**Kick-off: motorised linear slide, horizontal axis**

Builders of small routers, laser engravers, spray rigs and packing machines keep asking us for one ready-made axis. They now put together a drive, guides and a motor themselves and lose days lining them up. We will sell them a linear slide stage that they bolt down, wire up and load. Plan for 1,500 a year.

**What it must do**
- Working stroke of at least 190 mm: a 150 mm workpiece and 20 mm of run-in at each end.
- Carry 8 kg, lying flat and centred on the load face, and push 80 N either way at the height of that face.
- 35 mm/s at full thrust, 70 mm/s unloaded.
- One full motor step moves the load 0.025 mm or less. Lost motion on reversal, unloaded, is at most 0.25 mm.
- The load face changes height by no more than 0.2 mm over the stroke, fully loaded, on a flat base.

**What it must fit**
- Envelope 420 x 90 x 70 mm high, motor included; mass up to 1.7 kg.
- Our stock stepper: 200 steps, 0.44 N m holding, 1.5 A, 24 V driver; body 42.3 mm square and 48 long; four M3 on a 31 mm square, pilot 22 x 2 mm, shaft 5 x 24 mm.
- Customers' 6 mm hammer nuts hold it to the base: mouth 6.2 mm, lip 1.5, space behind 11 wide, total depth 5.5.
- Load plates bolt on with four M3 screws on a 40 mm square. A plate longer than the load face must be able to pass over the end away from the motor.

**Use**
Indoors, 10 to 40 °C, some dust. The host machine supplies guards and limit switches. Users grease it themselves and must be able to take up guide wear with hand keys while the slide stays bolted down.

**Cost**
Factory cost of 85 euros, motor included. Processes and suppliers are open.

**Design reasoning**

The loads are modest, but they arrive off-centre. The 8 kg is 80 N, or 20 N at each of four guide points. The 80 N thrust acts at the load face, above the screw, so it also tips the carriage. The worst steady case for the structure is a jam, when the motor gives its full 0.44 N m.

**Getting 0.025 mm steps and 70 mm/s from one motor**

A belt is cheap and fast, but a 16-tooth pulley of 2 mm pitch moves 32 mm a turn, or 0.16 mm a step. That misses by a factor of six and would need a reduction gear as well, so I take a screw. With 200 steps, a lead of 8 mm gives 0.04 mm, which is too coarse. A lead of 2 mm needs 2,100 rpm for 70 mm/s, where a stepper has little torque left. A lead of 4 mm gives 0.02 mm and needs 1,050 rpm.

A ball screw would run more easily, but the 85 euros rule it out. I take a rolled Tr8 x 4 two-start screw and a plain brass nut. At a friction of 0.1 its efficiency is about 63%, so 80 N needs 80 x 4 / (2π x 0.63) = 81 N mm, or 0.08 N m. I count on half the holding torque when running, 0.22 N m. In a jam the thrust is 0.44 x 0.63 x 2π / 0.004 = 435 N. The nut's thread has a nominal 0.10 mm of play, which leaves 0.15 of the 0.25 allowed for tolerances, heat and wear, so I plan no spring-loaded split nut unless the test calls for one.

**Keeping the load face level**

Two round rods held only at their ends are the usual cheap guide. Over 300 mm, with 40 N on each and ends free to tilt, an 8 mm rod sags 0.55 mm at mid-stroke but 0.20 at the stroke's ends, and fails. A 10 mm rod would pass, with a change of 0.14 mm, but still needs a base to keep its end blocks in line. A miniature profile rail is stiff enough, but costs more and wants a true milled seat.

Instead I let the base carry the load. An aluminium beam, 300 long, 42 wide and 20 high, lies on the base and holds a hardened 6 mm rod in each side along its whole length. Beam and rods weigh about 0.48 kg. In steel the same beam section would add 0.65 kg and break the 1.7 kg limit. The slot for the customers' nuts runs along the underside.

Four bought U-groove rollers run on the rods, 40 mm apart along the beam and 60 mm across. The load face is 14.5 mm above the screw, so thrust adds 80 x 14.5 / 40 / 2 = 14.5 N to each of two rollers, making 34.5 N. The grooves touch the rods at 30 degrees, so this also pushes the roller outward with 34.5 / tan 30° = 60 N. A jam at that height raises the two to about 100 and 170 N.

The rollers hang in pairs under two carriers let into the carriage. One carrier lies against its pocket's wall. The other can move 0.4 mm each way, and two M3 set screws in the carriage's side push it in. That is how the user takes up wear with the slide bolted down.

**Where the motor goes**

Beside the beam, with a belt, the motor would save length but take the width to at least 80 + 42 = 122 mm against 90. Above the carriage it breaks the 70 mm height. In line it fits: 48 of motor, two 8 mm plates and 300 of beam make 364 mm.

The coupling lies above the beam, not in a housing of its own. Along the 300 mm, coupling and bearing take 26, the carriage with the nut's projecting face 61, and 213 mm is left to travel.

The screw's axis is 34 mm above the base. The motor's underside is then at 12.85 mm, just above the counterbores of the plate screws, so a key reaches them. The carriage's top is at 48.5 mm and the far plate's at 47, so a long load plate passes over with 1.5 mm to spare.

**Thrust that must not reach the motor**

The motor's rotor rests on a wave washer, which would give way at every reversal. Two bearings at the far end with a threaded journal and locknut would solve it, but add turning and parts to the screw. I set one bearing at each end. The screw's shoulder pushes on a 6 x 22 x 7 ball bearing in the far plate, and the coupling's face pushes on a 5 x 12 x 4 thrust bearing in the motor plate. The screw then needs only one plain journal, but it passes thrust to the coupling by the grip of one M3 clamp, which is still to be worked out for a jam.

The coupling is clamped to the motor shaft 0.2 mm off its bearing and then pushed home, which moves the rotor in on its washer. I estimate that the rotor shifts by 0.18 mm in a jam. That leaves only 0.02, so the shift must be measured and the feeler thickened if need be. The rotor must be able to float 0.3 mm, which has to be checked on our stock motor.

Each plate is loaded 26.5 mm above its two M5 screws. Beside their counterbores the 50 mm plate has 30 mm of full 8 mm thickness: 435 x 26.5 / (30 x 8² / 6) = 36 MPa, far below the yield of 6061-T6. The rods stand 2.2 mm out of the beam and enter a hole and a slot in each plate, so the same rods that guide the carriage also place the screw.

**Making it at 1,500 a year**

The beam is extruded in 6063-T6. About 450 m a year repays a die, and the section brings the slot, the rod seats and the M5 tapping cores with it. Its lips are rolled down onto the rods, which are cut from hardened, chromed shafting.

Plates, carriage and carriers are milled from 6061-T6 bar, since casting dies would not pay at this number. That asks for stock drill sizes and round pocket corners. The coupling is turned from 6061-T6 and slit, and the nut is turned from C360 brass. Motor, screw, bearings, rollers and fasteners are bought.

**Putting it together**

1. Slide the rods into the beam and roll the lips down.
2. Fit the nut, its lock screw, the carriers and the rollers to the carriage. Roll it onto the rods and set the play.
3. Screw the motor to its plate first, because the beam's end covers the two lower motor screws. Add the thrust bearing and the coupling, with a 0.2 feeler between them.
4. Fasten that plate to the beam and wind the screw through the nut into the coupling.
5. Fit the far plate with its bearing. Push coupling and screw apart onto their bearings and tighten the second clamp.

**Check against the memo**

- Stroke 190 mm: met, 213 between the stops.
- Envelope 420 x 90 x 70 mm: met, 364 x 80 x 62 mm.
- Mass 1.7 kg: met, 1.48 kg.
- Step 0.025 mm: met, 0.02.
- Lost motion 0.25 mm: 0.10 nominal in the thread; to be tested.
- 8 kg and 80 N: the thrust needs 0.08 of 0.22 N m; the rollers' life is to be tested. Toward the motor the nut hangs on its lock screw, which I estimate draws it home with 880 N, twice the jam thrust.
- 35 and 70 mm/s: 525 and 1,050 rpm; the motor's torque there is to be tested.
- Height within 0.2 mm: to be tested on a flat base.
- Motor face, hammer nuts and load screws: met, with M3 on 31 mm and a 22.05 x 2.5 mm pilot seat, a slot of 6.2, 1.5, 11 and 5.5 mm, and M3 on 40 mm; the rotor's float is to be tested. The load screws pass through the carriage into the carriers, so they must be 16 to 20 mm longer than the load plate is thick.
- Load over the far end: met, 1.5 mm clear. Toward the motor it may overhang only 27 mm.
- Wear taken up in place: met, up to 0.4 mm, from the top and one side, with the load plate off.
- 10 to 40 °C: from 20 to 40 the beam outgrows the screw by 6 x 10⁻⁶ x 300 x 20 = 0.04 mm, which may add to the lost motion; to be tested. At 10 it shrinks 0.02 mm more than the screw and loads the bearings, so the drag must be measured there.
- Dust: the far ball bearing is shielded. The thrust bearing, screw and rods are open and need the host's guards, grease and wiping. Users reach screw and rods freely, but the thrust bearing only through the 1 mm gap behind the coupling; greasing it there is to be tried.
- 85 euros: not costed; quotes for parts and machining are needed before release. The rolled screw, plain nut, rods and stock rollers serve it.

Some weak spots stay open. The lead angle is 10.3 degrees against a friction angle of about 6, so the load can drive the screw back when the power is off, and a vertical axis would need a brake. An overrun into the coupling can jam the nut. I estimate 0.41 N m to free it after a greased hit at 600 rpm, too near the motor's 0.44 to count on, and more if it is dry or faster. A fixed stop must be added that catches the carriage before the nut meets the coupling. Until then homing belongs at the far end, and a hard jam is undone by turning the coupling by hand. The motor comes off only together with its plate.

design.py (build123d, millimetres) builds the pieces and their assembly, and ends with product, the parts list, where each made piece names the folder of its shop programs. Its other words: bodies: what moves as one, the first standing still; joins: how the copies of a body hold; joints: a tree, each at 0 in the pose drawn; stops: copies that meet at the end of a range; couples: gears, screws, belts and cables; order: each copy with the way it comes from, and how far; show: about six seconds of the product at work; stands: false if it is held, hung or bolted down; mounted: what a wall, door or bench holds; set: formed after fitting; carries: the load of its use; yearly: how many are made in a year; spec: the ratings, loads, sizes and flows of such a product; lead: screwed in along its way; harnesses: wires and cables with their ends, holds and runs, cut to length.

FILE: design.py
"""Lead screw slide, 200 mm stroke: a NEMA 17 stepper drives a carriage that rolls on a twin-rod beam."""
from math import cos, radians, sin, tan

from build123d import *

# Fasteners, by thread size
PITCH_OF = {3: 0.5, 5: 0.8}
CLEAR_D = {3: 3.4, 5: 5.5}
CBORE_D = {3: 6.5, 5: 10}
HEAD_D = {3: 5.5, 5: 8.5}
KEY_AF = {3: 2.5, 5: 4}
EDGE = 0.3  # edge break

# Beam and rods
BEAM_L, BEAM_W, BEAM_H, BEAM_R = 300, 42, 20, 0.4
STEP_W, CHANNEL_W, STEP_H = 29, 13, 1.5
FOOT_W, FOOT_H, WAIST_W = 38, 3, 30
VOID = [(0, 7.5), (5.5, 7.5), (5.5, 10), (7.5, 12), (12, 12), (12, 15), (0, 15)]  # half of the hollow
SLOT = [(0, 0), (3.1, 0), (3.1, 1.5), (5.5, 1.5), (5.5, 3), (3, 5.5), (0, 5.5)]  # half of the B6 slot for hammer nuts
CORE_D, CORE_PITCH, CORE_Z, CORE_TAP = 4.2, 20, 7.5, 15  # tapped M5
ROD_D, ROD_Y, ROD_Z, ROD_CHAMFER = 6, 19.5, 15.5, 0.5
ROD_OUT = 2.2  # the rods stand out of the beam and dowel both end plates
ROD_L = BEAM_L + 2 * ROD_OUT
SEAT_PLAY = 0.25  # of the rod seats as extruded, before their lips are rolled down

# End plates
AXIS_Z = 34
PLATE_T, PLATE_CORNER = 8, 2
PLATE_LIFT = 0.5  # only the beam lies on the base
MOTOR_PLATE_W, MOTOR_PLATE_H = 56, 62
BEARING_PLATE_W, BEARING_PLATE_H = 50, 47
PLATE_SINK, MOTOR_SINK = 5, 5.5  # counterbore depths
PLATE_HOLES = [(s * CORE_PITCH / 2, CORE_Z - AXIS_Z) for s in (-1, 1)]
DOWEL_D, DOWEL_SLOT_L, DOWEL_SINK = ROD_D + 0.04, ROD_D + 0.8, 2.5  # a hole for the near rod, a slot for the far one

# Bearings, set against each other: a 636-2Z at the screw's shoulder takes thrust toward +x, an F5-12M at the coupling's face toward -x
BEARING_D, BEARING_W, BEARING_INNER_D, SHIELD_D = 22, 7, 12, 19
BEARING_BORE, BALL_D, BALL_CIRCLE, BEARING_SEAT_D = 6, 4, 14.5, BEARING_D - 0.02
THRUST_D, THRUST_H, RACE_T, RACE_PLAY, CAGE_D = 12, 4, 1.2, 0.2, 11
THRUST_SEAT_D, THRUST_SINK, SHAFT_HOLE_D = THRUST_D + 0.5, 3, 7
ROTOR_SET = 0.2  # the rotor is clamped this far in on its wave washer, so that no thrust reaches the motor's bearings

# Motor, NEMA 17
MOTOR_W, MOTOR_L, FRONT_CAP, REAR_CAP, CAP_CORNER, STATOR_D = 42.3, 48, 8, 10, 4, 50
LUG_H, LUG_GAP = 1.5, 30
MOTOR_PITCH, MOTOR_TAP, PILOT_D, PILOT_H = 31, 4.5, 22, 2
PILOT_SEAT_D, PILOT_SINK = PILOT_D + 0.05, PILOT_H + 0.5
SHAFT_D, SHAFT_L, SHAFT_FLAT, SHAFT_FLAT_L = 5, 24, 0.5, 15
GROMMET = (8, 3, 4)  # the leads leave underneath
MOTOR_HOLES = [(i * MOTOR_PITCH / 2, j * MOTOR_PITCH / 2) for i, j in ((-1, -1), (1, -1), (1, 1), (-1, 1))]

# Lead screw and nut, ISO 2904 Tr8 x 4 (P2), right hand
SCREW_D, SCREW_ROOT_D, NUT_BORE, NUT_ROOT_D = 8, 5.5, 6, 8.5
PITCH, STARTS, THREAD_ANGLE = 2, 2, 30
LEAD = PITCH * STARTS
ROOT_W = 0.65  # leaves 0.1 of backlash
SCREW_CHAMFER, SHAFT_GAP, JOURNAL_D, JOURNAL_L = 1, 0.5, BEARING_BORE - 0.01, 6.5
FLANGE_D, FLANGE_T, FLANGE_PROUD = 22, 3.5, 0.5
LAND_D, LAND_H = 10.5, 0.5  # only this narrow, greased land meets the coupling in an overrun
NUT_L, NUT_SEAT_D, NUT_MOUTH_D = 15, 16, NUT_ROOT_D + 0.2
BARREL_D = NUT_SEAT_D - 0.04
DIMPLE_H, DIMPLE_DRAW = 2.6, 0.15  # the lock screw's cone bears on the dimple's rear side and draws the flange home

# Coupling
COUPLING_D, COUPLING_L, SLIT_W = 20, 25, 0.8
COUPLING_WEB = 3  # the hinge under the slit
CLAMP_PITCH, CLAMP_R, CLAMP_SEAT, CLAMP_CBORE_D = 14, 6.5, 3, 6
CLAMP_AT = [(COUPLING_L + s * CLAMP_PITCH) / 2 for s in (-1, 1)]

# Carriage
CARRIAGE_L, CARRIAGE_W, CARRIAGE_H = 60, 80, 27
TABLE = 14.5  # above the screw's axis: a load passes over the bearing plate
UNDERSIDE = TABLE - CARRIAGE_H
HOLE_PITCH, ROLLER_SPAN, TOP_SINK = 40, 60, 4
LOCK_X, LOCK_D, LOCK_MOUTH_D = 8 - CARRIAGE_L / 2, 5, 6
LOCK_L, LOCK_TIP_D = 8, 1.25
PASSAGE_D, RECESS_D, NUT_SEAT_L = 13.5, 22.5, 16
TOP_HOLES = [(i * HOLE_PITCH / 2, j * span / 2) for j in (1, -1) for span in (HOLE_PITCH, ROLLER_SPAN) for i in (-j, j)]

# Track rollers SG15, two on each of the carriers that are let into the carriage's underside
ROLLER_BORE, ROLLER_D, ROLLER_W, HUB_D, HUB_W = 5, 17, 5.75, 8, 8
GROOVE_R, CONTACT_ANGLE = 3.3, 30
CARRIER_L, CARRIER_W, CARRIER_H, CARRIER_CORNER, CARRIER_Y, CARRIER_Z = 52, 20, 19, 5.5, 25.5, ROD_Z + HUB_W / 2
REBATE_W, REBATE_H = 8, AXIS_Z + UNDERSIDE - CARRIER_Z
CARRIER_TAP, CARRIER_DRILL, ROLLER_TAP, ROLLER_DRILL = 12, 14, 9.5, 12
CARRIER_HOLES = [(x, y - CARRIER_Y) for x, y in TOP_HOLES if y > 0]
ROLLER_HOLES = [(x, y - CARRIER_Y) for x, y in TOP_HOLES if y == ROLLER_SPAN / 2]
TAKE_UP = 0.4  # each way: two set screws push the far carrier in; the near one lies against its pocket's wall
TOP_HOLE_D = 3 + 2 * TAKE_UP
POCKET_L, POCKET_W, POCKET_H, POCKET_R = CARRIER_L + 1, CARRIER_W + 2 * TAKE_UP, CARRIER_H - REBATE_H, CARRIER_CORNER
POCKETS = [(0, CARRIER_Y), (0, TAKE_UP - CARRIER_Y)]
PRELOAD_L, PRELOAD_PITCH, PRELOAD_Z = 4, 30, UNDERSIDE + 4
PRELOAD_XS = (-PRELOAD_PITCH / 2, PRELOAD_PITCH / 2)

# Places along the beam
COUPLING_X, CARRIAGE_X = THRUST_H - THRUST_SINK, 140.5
SCREW_X = SHAFT_L - PLATE_T + SHAFT_GAP
THREAD_L = BEAM_L - SCREW_X
SCREW_L = THREAD_L + JOURNAL_L
NUT_X = CARRIAGE_X - CARRIAGE_L / 2 - FLANGE_PROUD - LAND_H
DIMPLE_AT = CARRIAGE_X + LOCK_X - DIMPLE_DRAW - NUT_X
LOCK_Z = AXIS_Z + BARREL_D / 2 - DIMPLE_H + DIMPLE_DRAW + LOCK_TIP_D / 2 + LOCK_L
ROLLERS = [(CARRIAGE_X + x, y, ROD_Z) for x, y in TOP_HOLES if abs(y) == ROLLER_SPAN / 2]
LEADS_X, LEADS_Z = REAR_CAP / 2 - PLATE_T - MOTOR_L, AXIS_Z - MOTOR_W / 2 - GROMMET[1] / 2

UP = (Align.CENTER, Align.CENTER, Align.MIN)
DOWN = (Align.CENTER, Align.CENTER, Align.MAX)


def beam_section(play=0):
    """With play, the lips of the rod seats stand open, as extruded."""
    ledge = 2 * ROD_Z - BEAM_H
    with BuildSketch() as section:
        Polygon((0, 0), (FOOT_W / 2, 0), (FOOT_W / 2, FOOT_H), (WAIST_W / 2, FOOT_H), (WAIST_W / 2, ledge),
                (BEAM_W / 2, ledge - play / 2), (BEAM_W / 2, BEAM_H + play / 2), (STEP_W / 2, BEAM_H), (STEP_W / 2, BEAM_H - STEP_H),
                (CHANNEL_W / 2, BEAM_H - STEP_H), (CHANNEL_W / 2, BEAM_H - 2 * STEP_H), (0, BEAM_H - 2 * STEP_H), align=None)
        Polygon(*SLOT, align=None, mode=Mode.SUBTRACT)
        Polygon(*VOID, align=None, mode=Mode.SUBTRACT)
        fillet([v for v in section.vertices() if v.X > 1], BEAM_R)
        with Locations((ROD_Y + play / 2, ROD_Z)):
            Circle((ROD_D + play) / 2, mode=Mode.SUBTRACT)
        with Locations((CORE_PITCH / 2, CORE_Z)):
            Circle(CORE_D / 2, mode=Mode.SUBTRACT)
        mirror(about=Plane.YZ)
    return section.sketch


def make_beam(play=0):
    section = beam_section(play)
    with BuildPart() as beam:
        extrude(Plane.YZ * section, BEAM_L, dir=(1, 0, 0))
        with Locations(Plane.YZ, Plane.YZ.offset(BEAM_L - CORE_TAP)), Locations((0, CORE_Z)), GridLocations(CORE_PITCH, 0, 2, 1):
            Cylinder(5 / 2, CORE_TAP, align=UP, mode=Mode.SUBTRACT)
    return beam.part


def make_guide_rod():
    with BuildPart() as rod:
        Cylinder(ROD_D / 2, ROD_L)
        chamfer(rod.edges().filter_by(GeomType.CIRCLE), ROD_CHAMFER)
    return rod.part


def plate_blank(width, height, near):
    """An end plate about the screw's axis: the beam meets it at z = 0, y is up, and near is the sign of x at the near rod."""
    with BuildPart() as plate:
        with BuildSketch() as outline:
            with Locations((0, (height + PLATE_LIFT) / 2 - AXIS_Z)):
                Rectangle(width, height - PLATE_LIFT)
            chamfer(outline.vertices().group_by(Axis.Y)[-1], PLATE_CORNER)
        extrude(amount=PLATE_T)
        with Locations((0, 0, PLATE_T)), Locations(*PLATE_HOLES):
            CounterBoreHole(CLEAR_D[5] / 2, CBORE_D[5] / 2, PLATE_SINK)
        with BuildSketch():
            with Locations((near * ROD_Y, ROD_Z - AXIS_Z)):
                Circle(DOWEL_D / 2)
            with Locations((-near * ROD_Y, ROD_Z - AXIS_Z)):
                SlotOverall(DOWEL_SLOT_L, DOWEL_D)
        extrude(amount=DOWEL_SINK, mode=Mode.SUBTRACT)
    return plate.part


def make_motor_plate():
    with BuildPart() as plate:
        add(plate_blank(MOTOR_PLATE_W, MOTOR_PLATE_H, 1))
        with Locations((0, 0, PLATE_T)):
            CounterBoreHole(SHAFT_HOLE_D / 2, PILOT_SEAT_D / 2, PILOT_SINK)  # NEMA 17 mount
        with Locations(Rot(180, 0, 0)):
            Hole(THRUST_SEAT_D / 2, THRUST_SINK)
            with Locations(*MOTOR_HOLES):
                CounterBoreHole(CLEAR_D[3] / 2, CBORE_D[3] / 2, MOTOR_SINK)
    return plate.part


def make_bearing_plate():
    with BuildPart() as plate:
        add(plate_blank(BEARING_PLATE_W, BEARING_PLATE_H, -1))
        with Locations(Rot(180, 0, 0)):
            CounterBoreHole(SHIELD_D / 2, BEARING_SEAT_D / 2, BEARING_W)  # N7 seat for a 636, with a shoulder for its outer ring
    return plate.part


def make_carriage():
    with BuildPart() as carriage:
        with Locations((0, 0, TABLE)):
            Box(CARRIAGE_L, CARRIAGE_W, CARRIAGE_H, align=DOWN)
            with Locations(*TOP_HOLES):  # longer screws in the inner four also hold the load
                CounterBoreHole(TOP_HOLE_D / 2, CBORE_D[3] / 2, TOP_SINK)
            with Locations((LOCK_X, 0)):
                CounterSinkHole(LOCK_D / 2, LOCK_MOUTH_D / 2, TABLE, 90)
        with Locations(Location((-CARRIAGE_L / 2, 0, 0), (0, -90, 0))):
            CounterBoreHole(PASSAGE_D / 2, NUT_SEAT_D / 2, NUT_SEAT_L)
            Hole(RECESS_D / 2, FLANGE_T - FLANGE_PROUD)
        with BuildSketch(Plane.XY.offset(UNDERSIDE)), Locations(*POCKETS):
            RectangleRounded(POCKET_L, POCKET_W, POCKET_R)
        extrude(amount=POCKET_H, mode=Mode.SUBTRACT)
        with Locations(*[Location((x, CARRIAGE_W / 2, PRELOAD_Z), (-90, 0, 0)) for x in PRELOAD_XS]):
            Hole(3 / 2, CARRIAGE_W / 2 - CARRIER_Y)
    return carriage.part


def make_roller_carrier():
    """The rollers' inner rings bear on z = 0; the rebate at -y clears the beam."""
    with BuildPart() as carrier:
        Box(CARRIER_L, CARRIER_W, CARRIER_H, align=UP)
        fillet(carrier.edges().filter_by(Axis.Z), CARRIER_CORNER)  # as round as the pocket's corners, so that its side lies on the wall
        with Locations((0, (REBATE_W - CARRIER_W) / 2)):
            Box(CARRIER_L, REBATE_W, REBATE_H, align=UP, mode=Mode.SUBTRACT)
        with Locations((0, 0, CARRIER_H)), Locations(*CARRIER_HOLES):
            CounterBoreHole((3 - PITCH_OF[3]) / 2, 3 / 2, CARRIER_TAP, CARRIER_DRILL)
        with Locations(*ROLLER_HOLES), Locations(Rot(180, 0, 0)):
            CounterBoreHole((5 - PITCH_OF[5]) / 2, 5 / 2, ROLLER_TAP, ROLLER_DRILL)
    return carrier.part


def thread_grooves(root_d, crest_d, length):
    """The trapezoidal grooves of both starts, one turn each, along z."""
    root = root_d / 2
    mouth = root + 1.1 * (crest_d / 2 - root)
    half = ROOT_W / 2 + abs(mouth - root) * tan(radians(THREAD_ANGLE / 2))
    with BuildPart() as turn:
        with BuildLine():
            Helix(LEAD, LEAD, root)
        with BuildSketch(Plane.XZ):
            Polygon((root, -ROOT_W / 2), (mouth, -half), (mouth, half), (root, ROOT_W / 2), align=None)
        sweep(is_frenet=True)
    return [Pos(0, 0, z) * turn.part for z in range(-LEAD, length + PITCH, PITCH)]


def make_lead_screw():
    run = 7 * PITCH  # a short run of thread, repeated end to end
    grooves = thread_grooves(SCREW_ROOT_D, SCREW_D, run)
    with BuildPart() as threaded:
        Cylinder(SCREW_D / 2, run, align=UP, rotation=(0, 0, 90))
        add(grooves, mode=Mode.SUBTRACT)
    with BuildPart() as screw:
        add(threaded.part.fuse(*[Pos(0, 0, z) * threaded.part for z in range(run, round(SCREW_L), run)], glue=True), clean=False)
        with BuildSketch(Plane.YZ):
            with Locations((SCREW_D / 2, 0)):
                RegularPolygon(SCREW_CHAMFER, 4)
            with Locations((JOURNAL_D / 2, THREAD_L), (0, SCREW_L)):
                Rectangle(SCREW_D, run, align=Align.MIN)
            with Locations((JOURNAL_D / 2, SCREW_L)):
                RegularPolygon(SCREW_CHAMFER / 2, 4)
        revolve(axis=Axis.Z, mode=Mode.SUBTRACT, clean=False)
    return screw.part


def make_drive_nut():
    grooves = thread_grooves(NUT_ROOT_D, NUT_BORE, NUT_L)
    with BuildPart() as nut:
        with Locations((0, 0, LAND_H)):
            Cylinder(FLANGE_D / 2, FLANGE_T, align=UP)
            Cylinder(BARREL_D / 2, NUT_L - LAND_H, align=UP)
        ends = nut.edges().filter_by(GeomType.CIRCLE).group_by(Axis.Z)
        chamfer(ends[0] + ends[-1], EDGE)
        Cylinder(LAND_D / 2, LAND_H, align=UP)
        with Locations(Location((0, BARREL_D / 2, DIMPLE_AT), (-90, 0, 0))), Locations((0, 0, -DIMPLE_H)):
            Cone(0, LOCK_MOUTH_D / 2, LOCK_MOUTH_D / 2, align=UP, mode=Mode.SUBTRACT)
        with Locations(Rot(180, 0, -90), Location((0, 0, NUT_L), 90)):
            CounterSinkHole(NUT_BORE / 2, NUT_MOUTH_D / 2, NUT_L, 120)
        add(grooves, mode=Mode.SUBTRACT, clean=False)
    return nut.part


def make_coupling():
    with BuildPart() as coupling:
        Cylinder(COUPLING_D / 2, COUPLING_L, align=UP)
        with Locations((0, 0, COUPLING_L)):
            CounterBoreHole(SHAFT_D / 2, SCREW_D / 2, COUPLING_L / 2)
        ends = coupling.edges().filter_by(GeomType.CIRCLE).group_by(Axis.Z)
        chamfer(ends[0] + ends[-1], EDGE)
        with Locations(*[Location((0, CLAMP_R, z), (0, 90, 0)) for z in CLAMP_AT]):
            Cylinder(3 / 2, COUPLING_D / 2, align=DOWN, mode=Mode.SUBTRACT)
            Cylinder(CLEAR_D[3] / 2, COUPLING_D / 2, align=UP, mode=Mode.SUBTRACT)
            with Locations((0, 0, CLAMP_SEAT)):
                Cylinder(CLAMP_CBORE_D / 2, COUPLING_D / 2, align=UP, mode=Mode.SUBTRACT)
        with Locations((0, COUPLING_WEB, COUPLING_L / 2)):
            Box(SLIT_W, COUPLING_D, COUPLING_L, mode=Mode.SUBTRACT)
        with Locations((COUPLING_D / 2, 0, COUPLING_L / 2)):  # the cross slit lets each jaw close on its own shaft
            Box(COUPLING_D, COUPLING_D, SLIT_W, mode=Mode.SUBTRACT)
    return coupling.part


def make_roller_hub():
    with BuildPart() as hub:
        Cylinder(HUB_D / 2, HUB_W)
        Hole(ROLLER_BORE / 2)
    return hub.part


def make_roller():
    shift, angle = GROOVE_R - ROD_D / 2, radians(CONTACT_ANGLE)
    centre = ROLLER_SPAN / 2 - ROD_Y + shift * cos(angle)
    with BuildPart() as roller:
        Cylinder(ROLLER_D / 2, ROLLER_W)
        Hole(HUB_D / 2 + 0.02)
        with BuildSketch(Plane.XZ):  # a pointed arch, which touches the rod above and below
            with Locations((centre, shift * sin(angle))):
                Circle(GROOVE_R)
            with Locations((centre, -shift * sin(angle))):
                Circle(GROOVE_R, mode=Mode.INTERSECT)
        revolve(axis=Axis.Z, mode=Mode.SUBTRACT)
    return roller.part


def make_bearing_inner():
    with BuildPart() as ring:
        Cylinder(BEARING_INNER_D / 2, BEARING_W, align=UP)
        Hole(BEARING_BORE / 2)
        with Locations((0, 0, BEARING_W / 2)):  # raceway
            Torus(BALL_CIRCLE / 2, BALL_D / 2 + 0.01, mode=Mode.SUBTRACT)
    return ring.part


def make_bearing_outer():
    with BuildPart() as ring:
        Cylinder(BEARING_D / 2, BEARING_W, align=UP)
        Hole(BEARING_INNER_D / 2 + 0.02)
        with Locations((0, 0, BEARING_W / 2)):  # the row of balls
            Torus(BALL_CIRCLE / 2, BALL_D / 2)
        with Locations((0, 0, 0), (0, 0, BEARING_W)):  # sunk shields with a rolled rim
            Cylinder(SHIELD_D / 2, 0.6, mode=Mode.SUBTRACT)
            Torus(SHIELD_D / 2 - 0.8, 0.6, mode=Mode.SUBTRACT)
    return ring.part


def make_thrust_housing_race():
    with BuildPart() as race:  # with the caged balls on it
        Cylinder(THRUST_D / 2, RACE_T, align=UP)
        Cylinder(CAGE_D / 2, THRUST_H - RACE_T, align=UP)
        Hole((SHAFT_D + RACE_PLAY) / 2)
    return race.part


def make_thrust_shaft_race():
    with BuildPart() as race:
        Cylinder((THRUST_D - RACE_PLAY) / 2, RACE_T, align=DOWN)
        Hole(SHAFT_D / 2)
    return race.part


def motor_cap(length):
    """An end cap with its outer face at z = 0; four corner lugs centre the stator."""
    with BuildPart() as cap:
        Box(MOTOR_W, MOTOR_W, length + LUG_H, align=DOWN)
        chamfer(cap.edges().filter_by(Axis.Z), CAP_CORNER)
        with BuildSketch(Plane.XY.offset(-length)):
            Circle(STATOR_D / 2)
            Rectangle(STATOR_D, LUG_GAP)
            Rectangle(LUG_GAP, STATOR_D)
        extrude(amount=-LUG_H, mode=Mode.SUBTRACT)
    return cap.part


def make_motor_front():
    with BuildPart() as cap:
        add(motor_cap(FRONT_CAP))
        Cylinder(PILOT_D / 2, PILOT_H, align=UP)
        Hole(SHAFT_D / 2 + 0.05)
        with Locations(*MOTOR_HOLES):
            Hole(3 / 2, MOTOR_TAP)
    return cap.part


def make_motor_stator():
    with BuildPart() as stator:
        with BuildSketch():
            Rectangle(MOTOR_W, MOTOR_W)
            Circle(STATOR_D / 2, mode=Mode.INTERSECT)
        extrude(amount=FRONT_CAP + REAR_CAP - MOTOR_L)
    return stator.part


def make_motor_rear():
    with BuildPart() as cap:
        add(motor_cap(REAR_CAP))
        with Locations((0, -MOTOR_W / 2, -REAR_CAP / 2)):
            Box(*GROMMET, mode=Mode.SUBTRACT)
        with BuildSketch(), Locations(*MOTOR_HOLES):  # heads of the tie screws
            Circle(CBORE_D[3] / 2)
            Circle(HEAD_D[3] / 2, mode=Mode.SUBTRACT)
            Rectangle(3, 0.8)
            Rectangle(0.8, 3)
        extrude(amount=-2, mode=Mode.SUBTRACT)
    return cap.part


def make_motor_grommet():
    with BuildPart() as grommet:
        Box(*GROMMET)
    return grommet.part


def make_motor_shaft():
    with BuildPart() as shaft:
        with Locations((0, 0, SHAFT_L)):
            Cylinder(SHAFT_D / 2, SHAFT_L + FRONT_CAP - 1, align=DOWN)
        chamfer(shaft.edges().sort_by(Axis.Z)[-1], EDGE)
        with Locations((0, SHAFT_D / 2, SHAFT_L)):
            Box(SHAFT_D, 2 * SHAFT_FLAT, SHAFT_FLAT_L, align=DOWN, mode=Mode.SUBTRACT)
    return shaft.part


def make_cap_screw(d, length):
    with BuildPart() as screw:
        Cylinder(HEAD_D[d] / 2, d, align=UP)
        Cylinder(d / 2, length, align=DOWN)
        ends = screw.edges().sort_by(Axis.Z)
        chamfer([ends[0], ends[-1]], d / 10)
        with BuildSketch(Plane.XY.offset(d)):
            RegularPolygon(KEY_AF[d] / 2, 6, major_radius=False)
        extrude(amount=-0.55 * d, mode=Mode.SUBTRACT)
    return screw.part


def make_set_screw(d, length, tip_d):
    with BuildPart() as screw:
        Cylinder(d / 2, length, align=DOWN)
        chamfer(screw.edges().sort_by(Axis.Z)[-1], d / 10)
        chamfer(screw.edges().sort_by(Axis.Z)[0], (d - tip_d) / 2)
        with BuildSketch():
            RegularPolygon(d / 4, 6, major_radius=False)
        extrude(amount=-0.4 * length, mode=Mode.SUBTRACT)
    return screw.part


def on_axis(x, way=1):
    """A place on the screw's axis, with z along it (way -1: toward the motor) and y up."""
    return Plane((x, 0, AXIS_Z), x_dir=(0, way, 0), z_dir=(way, 0, 0)).location


def thread(d, start, end, male=False):
    return {"male": male, "d": d, "pitch": PITCH_OF[d], "from": start, "to": end}


if __name__ == "__main__":
    carrier, hub, roller = make_roller_carrier(), make_roller_hub(), make_roller()
    m3x6, m3x10, m3x12, m5x16 = (make_cap_screw(*size) for size in ((3, 6), (3, 10), (3, 12), (5, 16)))
    preload_screw = Rot(-90, 0, 0) * make_set_screw(3, PRELOAD_L, 2)
    plates, carriage = (on_axis(0, -1), on_axis(BEAM_L)), Pos(CARRIAGE_X, 0, AXIS_Z)
    assembly = Compound(children=[
        Location() * make_beam(),  # Beam-1
        *[Location((BEAM_L / 2, y, ROD_Z), (0, 90, 0)) * make_guide_rod() for y in (ROD_Y, -ROD_Y)],  # Guide rod
        plates[0] * make_motor_plate(),  # Motor plate-1
        plates[1] * make_bearing_plate(),  # Bearing plate-1
        *[plate * Pos(*at, PLATE_T - PLATE_SINK) * m5x16 for plate in plates for at in PLATE_HOLES],  # Plate screw
        on_axis(-PLATE_T) * make_motor_front(),  # Motor front-1
        on_axis(-PLATE_T - FRONT_CAP) * make_motor_stator(),  # Motor stator-1
        on_axis(-PLATE_T - MOTOR_L, -1) * make_motor_rear(),  # Motor rear-1
        on_axis(LEADS_X) * Pos(0, -MOTOR_W / 2) * make_motor_grommet(),  # Motor grommet-1
        on_axis(-PLATE_T - ROTOR_SET) * make_motor_shaft(),  # Motor shaft-1
        *[on_axis(-MOTOR_SINK) * Pos(*at) * m3x6 for at in MOTOR_HOLES],  # Motor screw
        on_axis(-THRUST_SINK) * make_thrust_housing_race(),  # Thrust housing race-1
        on_axis(COUPLING_X) * make_thrust_shaft_race(),  # Thrust shaft race-1
        on_axis(COUPLING_X) * make_coupling(),  # Coupling-1
        *[on_axis(COUPLING_X) * Location((CLAMP_SEAT, CLAMP_R, z), (0, 90, 0)) * m3x10 for z in CLAMP_AT],  # Clamp screw
        on_axis(SCREW_X) * make_lead_screw(),  # Lead screw-1
        on_axis(BEAM_L) * make_bearing_outer(),  # Bearing outer-1
        on_axis(BEAM_L) * make_bearing_inner(),  # Bearing inner-1
        carriage * make_carriage(),  # Carriage-1
        on_axis(NUT_X) * make_drive_nut(),  # Drive nut-1
        Pos(CARRIAGE_X + LOCK_X, 0, LOCK_Z) * make_set_screw(LOCK_D, LOCK_L, LOCK_TIP_D),  # Lock screw-1
        *[Location((CARRIAGE_X, 0, CARRIER_Z), turn) * Pos(0, CARRIER_Y) * carrier for turn in (0, 180)],  # Roller carrier
        *[carriage * Pos(*at, TABLE - TOP_SINK) * m3x12 for at in TOP_HOLES],  # Carrier screw
        *[carriage * Pos(x, CARRIER_Y + CARRIER_W / 2 + PRELOAD_L, PRELOAD_Z) * preload_screw for x in PRELOAD_XS],  # Preload screw
        *[Pos(*at) * hub for at in ROLLERS],  # Roller hub
        *[Pos(*at) * roller for at in ROLLERS],  # Roller
        *[Location((x, y, z - HUB_W / 2), (180, 0, 0)) * m5x16 for x, y, z in ROLLERS],  # Roller screw
    ])

MOTOR = "NEMA 17 stepper motor 42 x 48, D shaft 5, 1.5 A, 24 V driver, 0.44 N m"
ROLLER = "U-groove track roller ball bearing SG15, 5 x 17 x 8, for a 6 mm rod"
BEARING = "deep groove ball bearing 636-2Z, 6 x 22 x 7"
THRUST_BEARING = "thrust ball bearing F5-12M, 5 x 12 x 4"
TRAVEL = [COUPLING_X + COUPLING_L - NUT_X, BEAM_L - CARRIAGE_X - CARRIAGE_L / 2]
FEED = -LEAD / 360  # mm a degree
STROKE, THRUST, PAYLOAD = 200, 100, 100  # mm, N, N
FOUR = (1, 2, 3, 4)
CARRIERS, PRELOAD_SCREWS = ["Roller carrier-1", "Roller carrier-2"], ["Preload screw-1", "Preload screw-2"]
CARRIER_SCREWS = [f"Carrier screw-{n + 1}" for n in range(len(TOP_HOLES))]

product = {
    "name": "Lead screw linear slide stage",
    "yearly": 1500,
    "pieces": {
        "Beam": {"folder": "beam", "material": "aluminium 6063-T6", "finish": "aluminium", "set": True},
        "Guide rod": {"folder": "guide_rod", "material": "hardened shaft steel", "finish": "chrome"},  # shafting as sold
        "Motor plate": {"folder": "motor_plate", "material": "aluminium 6061-T6", "finish": "black anodised"},
        "Bearing plate": {"folder": "bearing_plate", "material": "aluminium 6061-T6", "finish": "black anodised"},
        "Carriage": {"folder": "carriage", "material": "aluminium 6061-T6", "finish": "black anodised"},
        "Coupling": {"folder": "coupling", "material": "aluminium 6061-T6", "finish": "#0aa0c8 anodised"},
        "Roller carrier": {"folder": "roller_carrier", "material": "aluminium 6061-T6", "finish": "black anodised"},
        "Drive nut": {"folder": "drive_nut", "material": "brass C360", "finish": "brass"},
        "Lead screw": {"bought": f"rolled trapezoidal lead screw Tr8 x 4 (P2) 7e, {SCREW_L:g} long, with a journal {BEARING_BORE} x {JOURNAL_L}",
                       "material": "stainless steel 304", "finish": "stainless steel", "grams": 83},
        "Motor front": {"bought": MOTOR, "material": "die-cast aluminium", "finish": "aluminium", "grams": 25,
                        "threads": [thread(3, [x, y, 0], [x, y, -MOTOR_TAP]) for x, y in MOTOR_HOLES]},
        "Motor stator": {"bought": MOTOR, "material": "laminated steel", "finish": "black paint", "grams": 300},
        "Motor rear": {"bought": MOTOR, "material": "die-cast aluminium", "finish": "aluminium", "grams": 28},
        "Motor grommet": {"bought": MOTOR, "material": "PA6", "finish": "black plastic", "grams": 0.1},
        "Motor shaft": {"bought": MOTOR, "material": "stainless steel 303", "finish": "ground steel", "grams": 5},
        "Roller": {"bought": ROLLER, "material": "bearing steel 100Cr6", "finish": "ground steel", "grams": 6},
        "Roller hub": {"bought": ROLLER, "material": "bearing steel 100Cr6", "finish": "ground steel", "grams": 2},
        "Bearing outer": {"bought": BEARING, "material": "bearing steel 100Cr6", "finish": "ground steel", "grams": 9},
        "Bearing inner": {"bought": BEARING, "material": "bearing steel 100Cr6", "finish": "ground steel", "grams": 4},
        "Thrust housing race": {"bought": THRUST_BEARING, "material": "bearing steel 100Cr6", "finish": "ground steel", "grams": 1.3},
        "Thrust shaft race": {"bought": THRUST_BEARING, "material": "bearing steel 100Cr6", "finish": "ground steel", "grams": 0.8},
        "Plate screw": {"bought": "ISO4762 M5x16"},
        "Motor screw": {"bought": "ISO4762 M3x6"},
        "Clamp screw": {"bought": "ISO4762 M3x10", "finish": "stainless steel"},
        "Carrier screw": {"bought": "ISO4762 M3x12", "finish": "stainless steel"},
        "Roller screw": {"bought": "ISO4762 M5x16"},
        "Preload screw": {"bought": "ISO4026 M3x4"},
        "Lock screw": {"bought": "cone point set screw ISO 4027 M5 x 8", "material": "alloy steel 42CrMo4", "finish": "blackened steel", "grams": 0.8,
                       "threads": [thread(LOCK_D, [0, 0, 0], [0, 0, (LOCK_D - LOCK_TIP_D) / 2 - LOCK_L], male=True)]},
    },
    "bodies": {
        "frame": ["Beam-1"],
        "spindle": ["Motor shaft-1", "Thrust shaft race-1", "Coupling-1", "Clamp screw-1", "Clamp screw-2", "Lead screw-1", "Bearing inner-1"],
        "carriage": ["Carriage-1", "Drive nut-1", "Lock screw-1", *CARRIERS, *CARRIER_SCREWS, *PRELOAD_SCREWS,
                     *[f"{name}-{n}" for name in ("Roller hub", "Roller screw") for n in FOUR]],
        **{f"roller {n}": [f"Roller-{n}"] for n in FOUR},
    },
    "joins": [  # all screws but the carrier screws also take removable thread locker
        ["Guide rod-1", "Beam-1", "crimp"], ["Guide rod-2", "Beam-1", "crimp"],  # the lips are rolled down onto the rods
        ["Coupling-1", "Motor shaft-1", "clamp"], ["Coupling-1", "Lead screw-1", "clamp"],
        ["Bearing outer-1", "Bearing plate-1", "press"],
    ],
    "joints": [
        {"name": "drive", "type": "hinge", "on": "frame", "moves": "spindle", "at": [0, 0, AXIS_Z], "axis": [1, 0, 0],
         "range": sorted(end / FEED for end in TRAVEL)},
        {"name": "travel", "type": "slide", "on": "frame", "moves": "carriage", "at": [CARRIAGE_X, 0, ROD_Z], "axis": [1, 0, 0], "range": TRAVEL},
        *[{"name": f"roller {n}", "type": "hinge", "on": "carriage", "moves": f"roller {n}", "at": at, "axis": [0, 0, 1]}
          for n, at in zip(FOUR, ROLLERS)],
    ],
    "couples": [  # the thread does not lock itself: motor current holds the position
        {"follows": "travel", "drive": "drive", "ratio": FEED, "starts": STARTS, "between": ["Drive nut-1", "Lead screw-1"]},
        *[{"follows": f"roller {n}", "drive": "travel", "friction": True, "between": [f"Roller-{n}", f"Guide rod-{(n + 1) // 2}"]} for n in FOUR],
    ],
    "stops": [  # limit switches and guards belong to the machine that takes the slide
        {"joint": "travel", "at": TRAVEL[0], "between": ["Drive nut-1", "Coupling-1"]},
        {"joint": "travel", "at": TRAVEL[1], "between": ["Carriage-1", "Bearing plate-1"]},
    ],
    "harnesses": [{
        "name": "Motor leads",
        "ends": {"motor": {"on": "Motor grommet-1", "by": "lead", "at": [LEADS_X, 0, LEADS_Z], "out": [0, 0, -1], "row": [0, 1, 0], "pitch": 1.2},
                 "driver": {"by": "open", "at": [LEADS_X, 30, 5], "out": [0, -1, 0], "row": [0, 0, 1], "pitch": 1.2}},
        "runs": [["motor", 36, "driver"]],
        "wires": [[net, f"motor.{n}", f"driver.{n}", f"AWG26 {colour}", 1.5]
                  for n, net, colour in zip(FOUR, ("A+", "A-", "B+", "B-"), ("black", "green", "red", "blue"))],
    }],
    "order": [
        {"put": ["Beam-1"]},
        {"put": ["Guide rod-1", "Guide rod-2"], "from": [1, 0, 0], "travel": BEAM_L + 5},
        {"group": "carriage", "steps": [
            {"put": ["Carriage-1"]},
            {"put": ["Drive nut-1"], "from": [-1, 0, 0], "travel": 20},
            {"put": ["Lock screw-1"], "from": [0, 0, 1], "travel": 12},  # 2 N m
            {"put": CARRIERS, "from": [0, 0, -1], "travel": 20},
            {"put": CARRIER_SCREWS, "from": [0, 0, 1], "travel": 20},  # the near carrier against its wall, the far one only snug
            {"put": [f"{name}-{n}" for n in FOUR for name in ("Roller hub", "Roller")], "from": [0, 0, -1], "travel": 20},
            {"put": [f"Roller screw-{n}" for n in FOUR], "from": [0, 0, -1], "travel": 20},
        ]},
        {"put": ["@carriage"], "from": [-1, 0, 0], "travel": CARRIAGE_X + CARRIAGE_L},
        {"put": PRELOAD_SCREWS, "from": [0, 1, 0], "travel": 10},  # until the carriage no longer rocks; then tighten the far carrier
        {"group": "motor end", "steps": [
            {"put": ["Motor plate-1"]},
            {"put": [f"Motor {part}-1" for part in ("front", "stator", "rear", "grommet", "shaft")], "from": [-1, 0, 0], "travel": 30},
            {"put": [f"Motor screw-{n}" for n in FOUR], "from": [1, 0, 0], "travel": 30},
            {"put": ["Thrust housing race-1", "Thrust shaft race-1"], "from": [1, 0, 0], "travel": 25},  # greased
            {"put": ["Coupling-1"], "from": [1, 0, 0], "travel": 20},
            {"put": ["Clamp screw-1"], "from": [0, 1, 0], "travel": 50},  # with a feeler of ROTOR_SET between coupling and thrust bearing
        ]},
        {"put": ["@motor end"], "from": [-1, 0, 0], "travel": 30},
        {"put": ["Plate screw-1", "Plate screw-2"], "from": [-1, 0, 0], "travel": 75},
        {"put": ["Lead screw-1"], "from": [1, 0, 0], "travel": BEAM_L, "lead": LEAD, "at": [0, 0, AXIS_Z]},
        {"group": "bearing end", "steps": [
            {"put": ["Bearing plate-1"]},
            {"put": ["Bearing outer-1", "Bearing inner-1"], "from": [-1, 0, 0], "travel": 10},
        ]},
        {"put": ["@bearing end"], "from": [1, 0, 0], "travel": 20},
        {"put": ["Plate screw-3", "Plate screw-4"], "from": [1, 0, 0], "travel": 30},
        {"put": ["Clamp screw-2"], "from": [0, 1, 0], "travel": 50},  # with coupling and screw pushed apart onto their bearings: no end play
    ],
    "show": [
        {"move": {"drive": (sum(TRAVEL) + STROKE) / 2 / FEED}, "seconds": 2},
        {"move": {"drive": (sum(TRAVEL) - STROKE) / 2 / FEED}, "seconds": 3},
        {"move": {"drive": 0}, "seconds": 1.5},
    ],
    "carries": [{"on": ["Carriage-1"], "newtons": PAYLOAD}],
    "stands": False,  # it is bolted down by the slot in the beam
    "mounted": ["Beam-1"],
    "spec": {
        "size": [MOTOR_L + BEAM_L + 2 * PLATE_T, CARRIAGE_W, MOTOR_PLATE_H], "grams": 1480, "volts": 24, "watts": 10,
        "mates": [["Beam-1", "slot B6"], ["Motor plate-1", "NEMA 17 mount"]],
        "work": [{"drive": "drive", "by": "motor", "out": "travel", "travel": STROKE, "newtons": THRUST, "rated": 220}],  # running: half the holding torque
        "loads": [{"on": "Carriage-1", "newtons": PAYLOAD, "way": [0, 0, -1]}, *[{"on": "Carriage-1", "newtons": THRUST, "way": [way, 0, 0]} for way in (1, -1)],
                  {"joint": "drive", "newton_metres": 0.44}],
    },
}
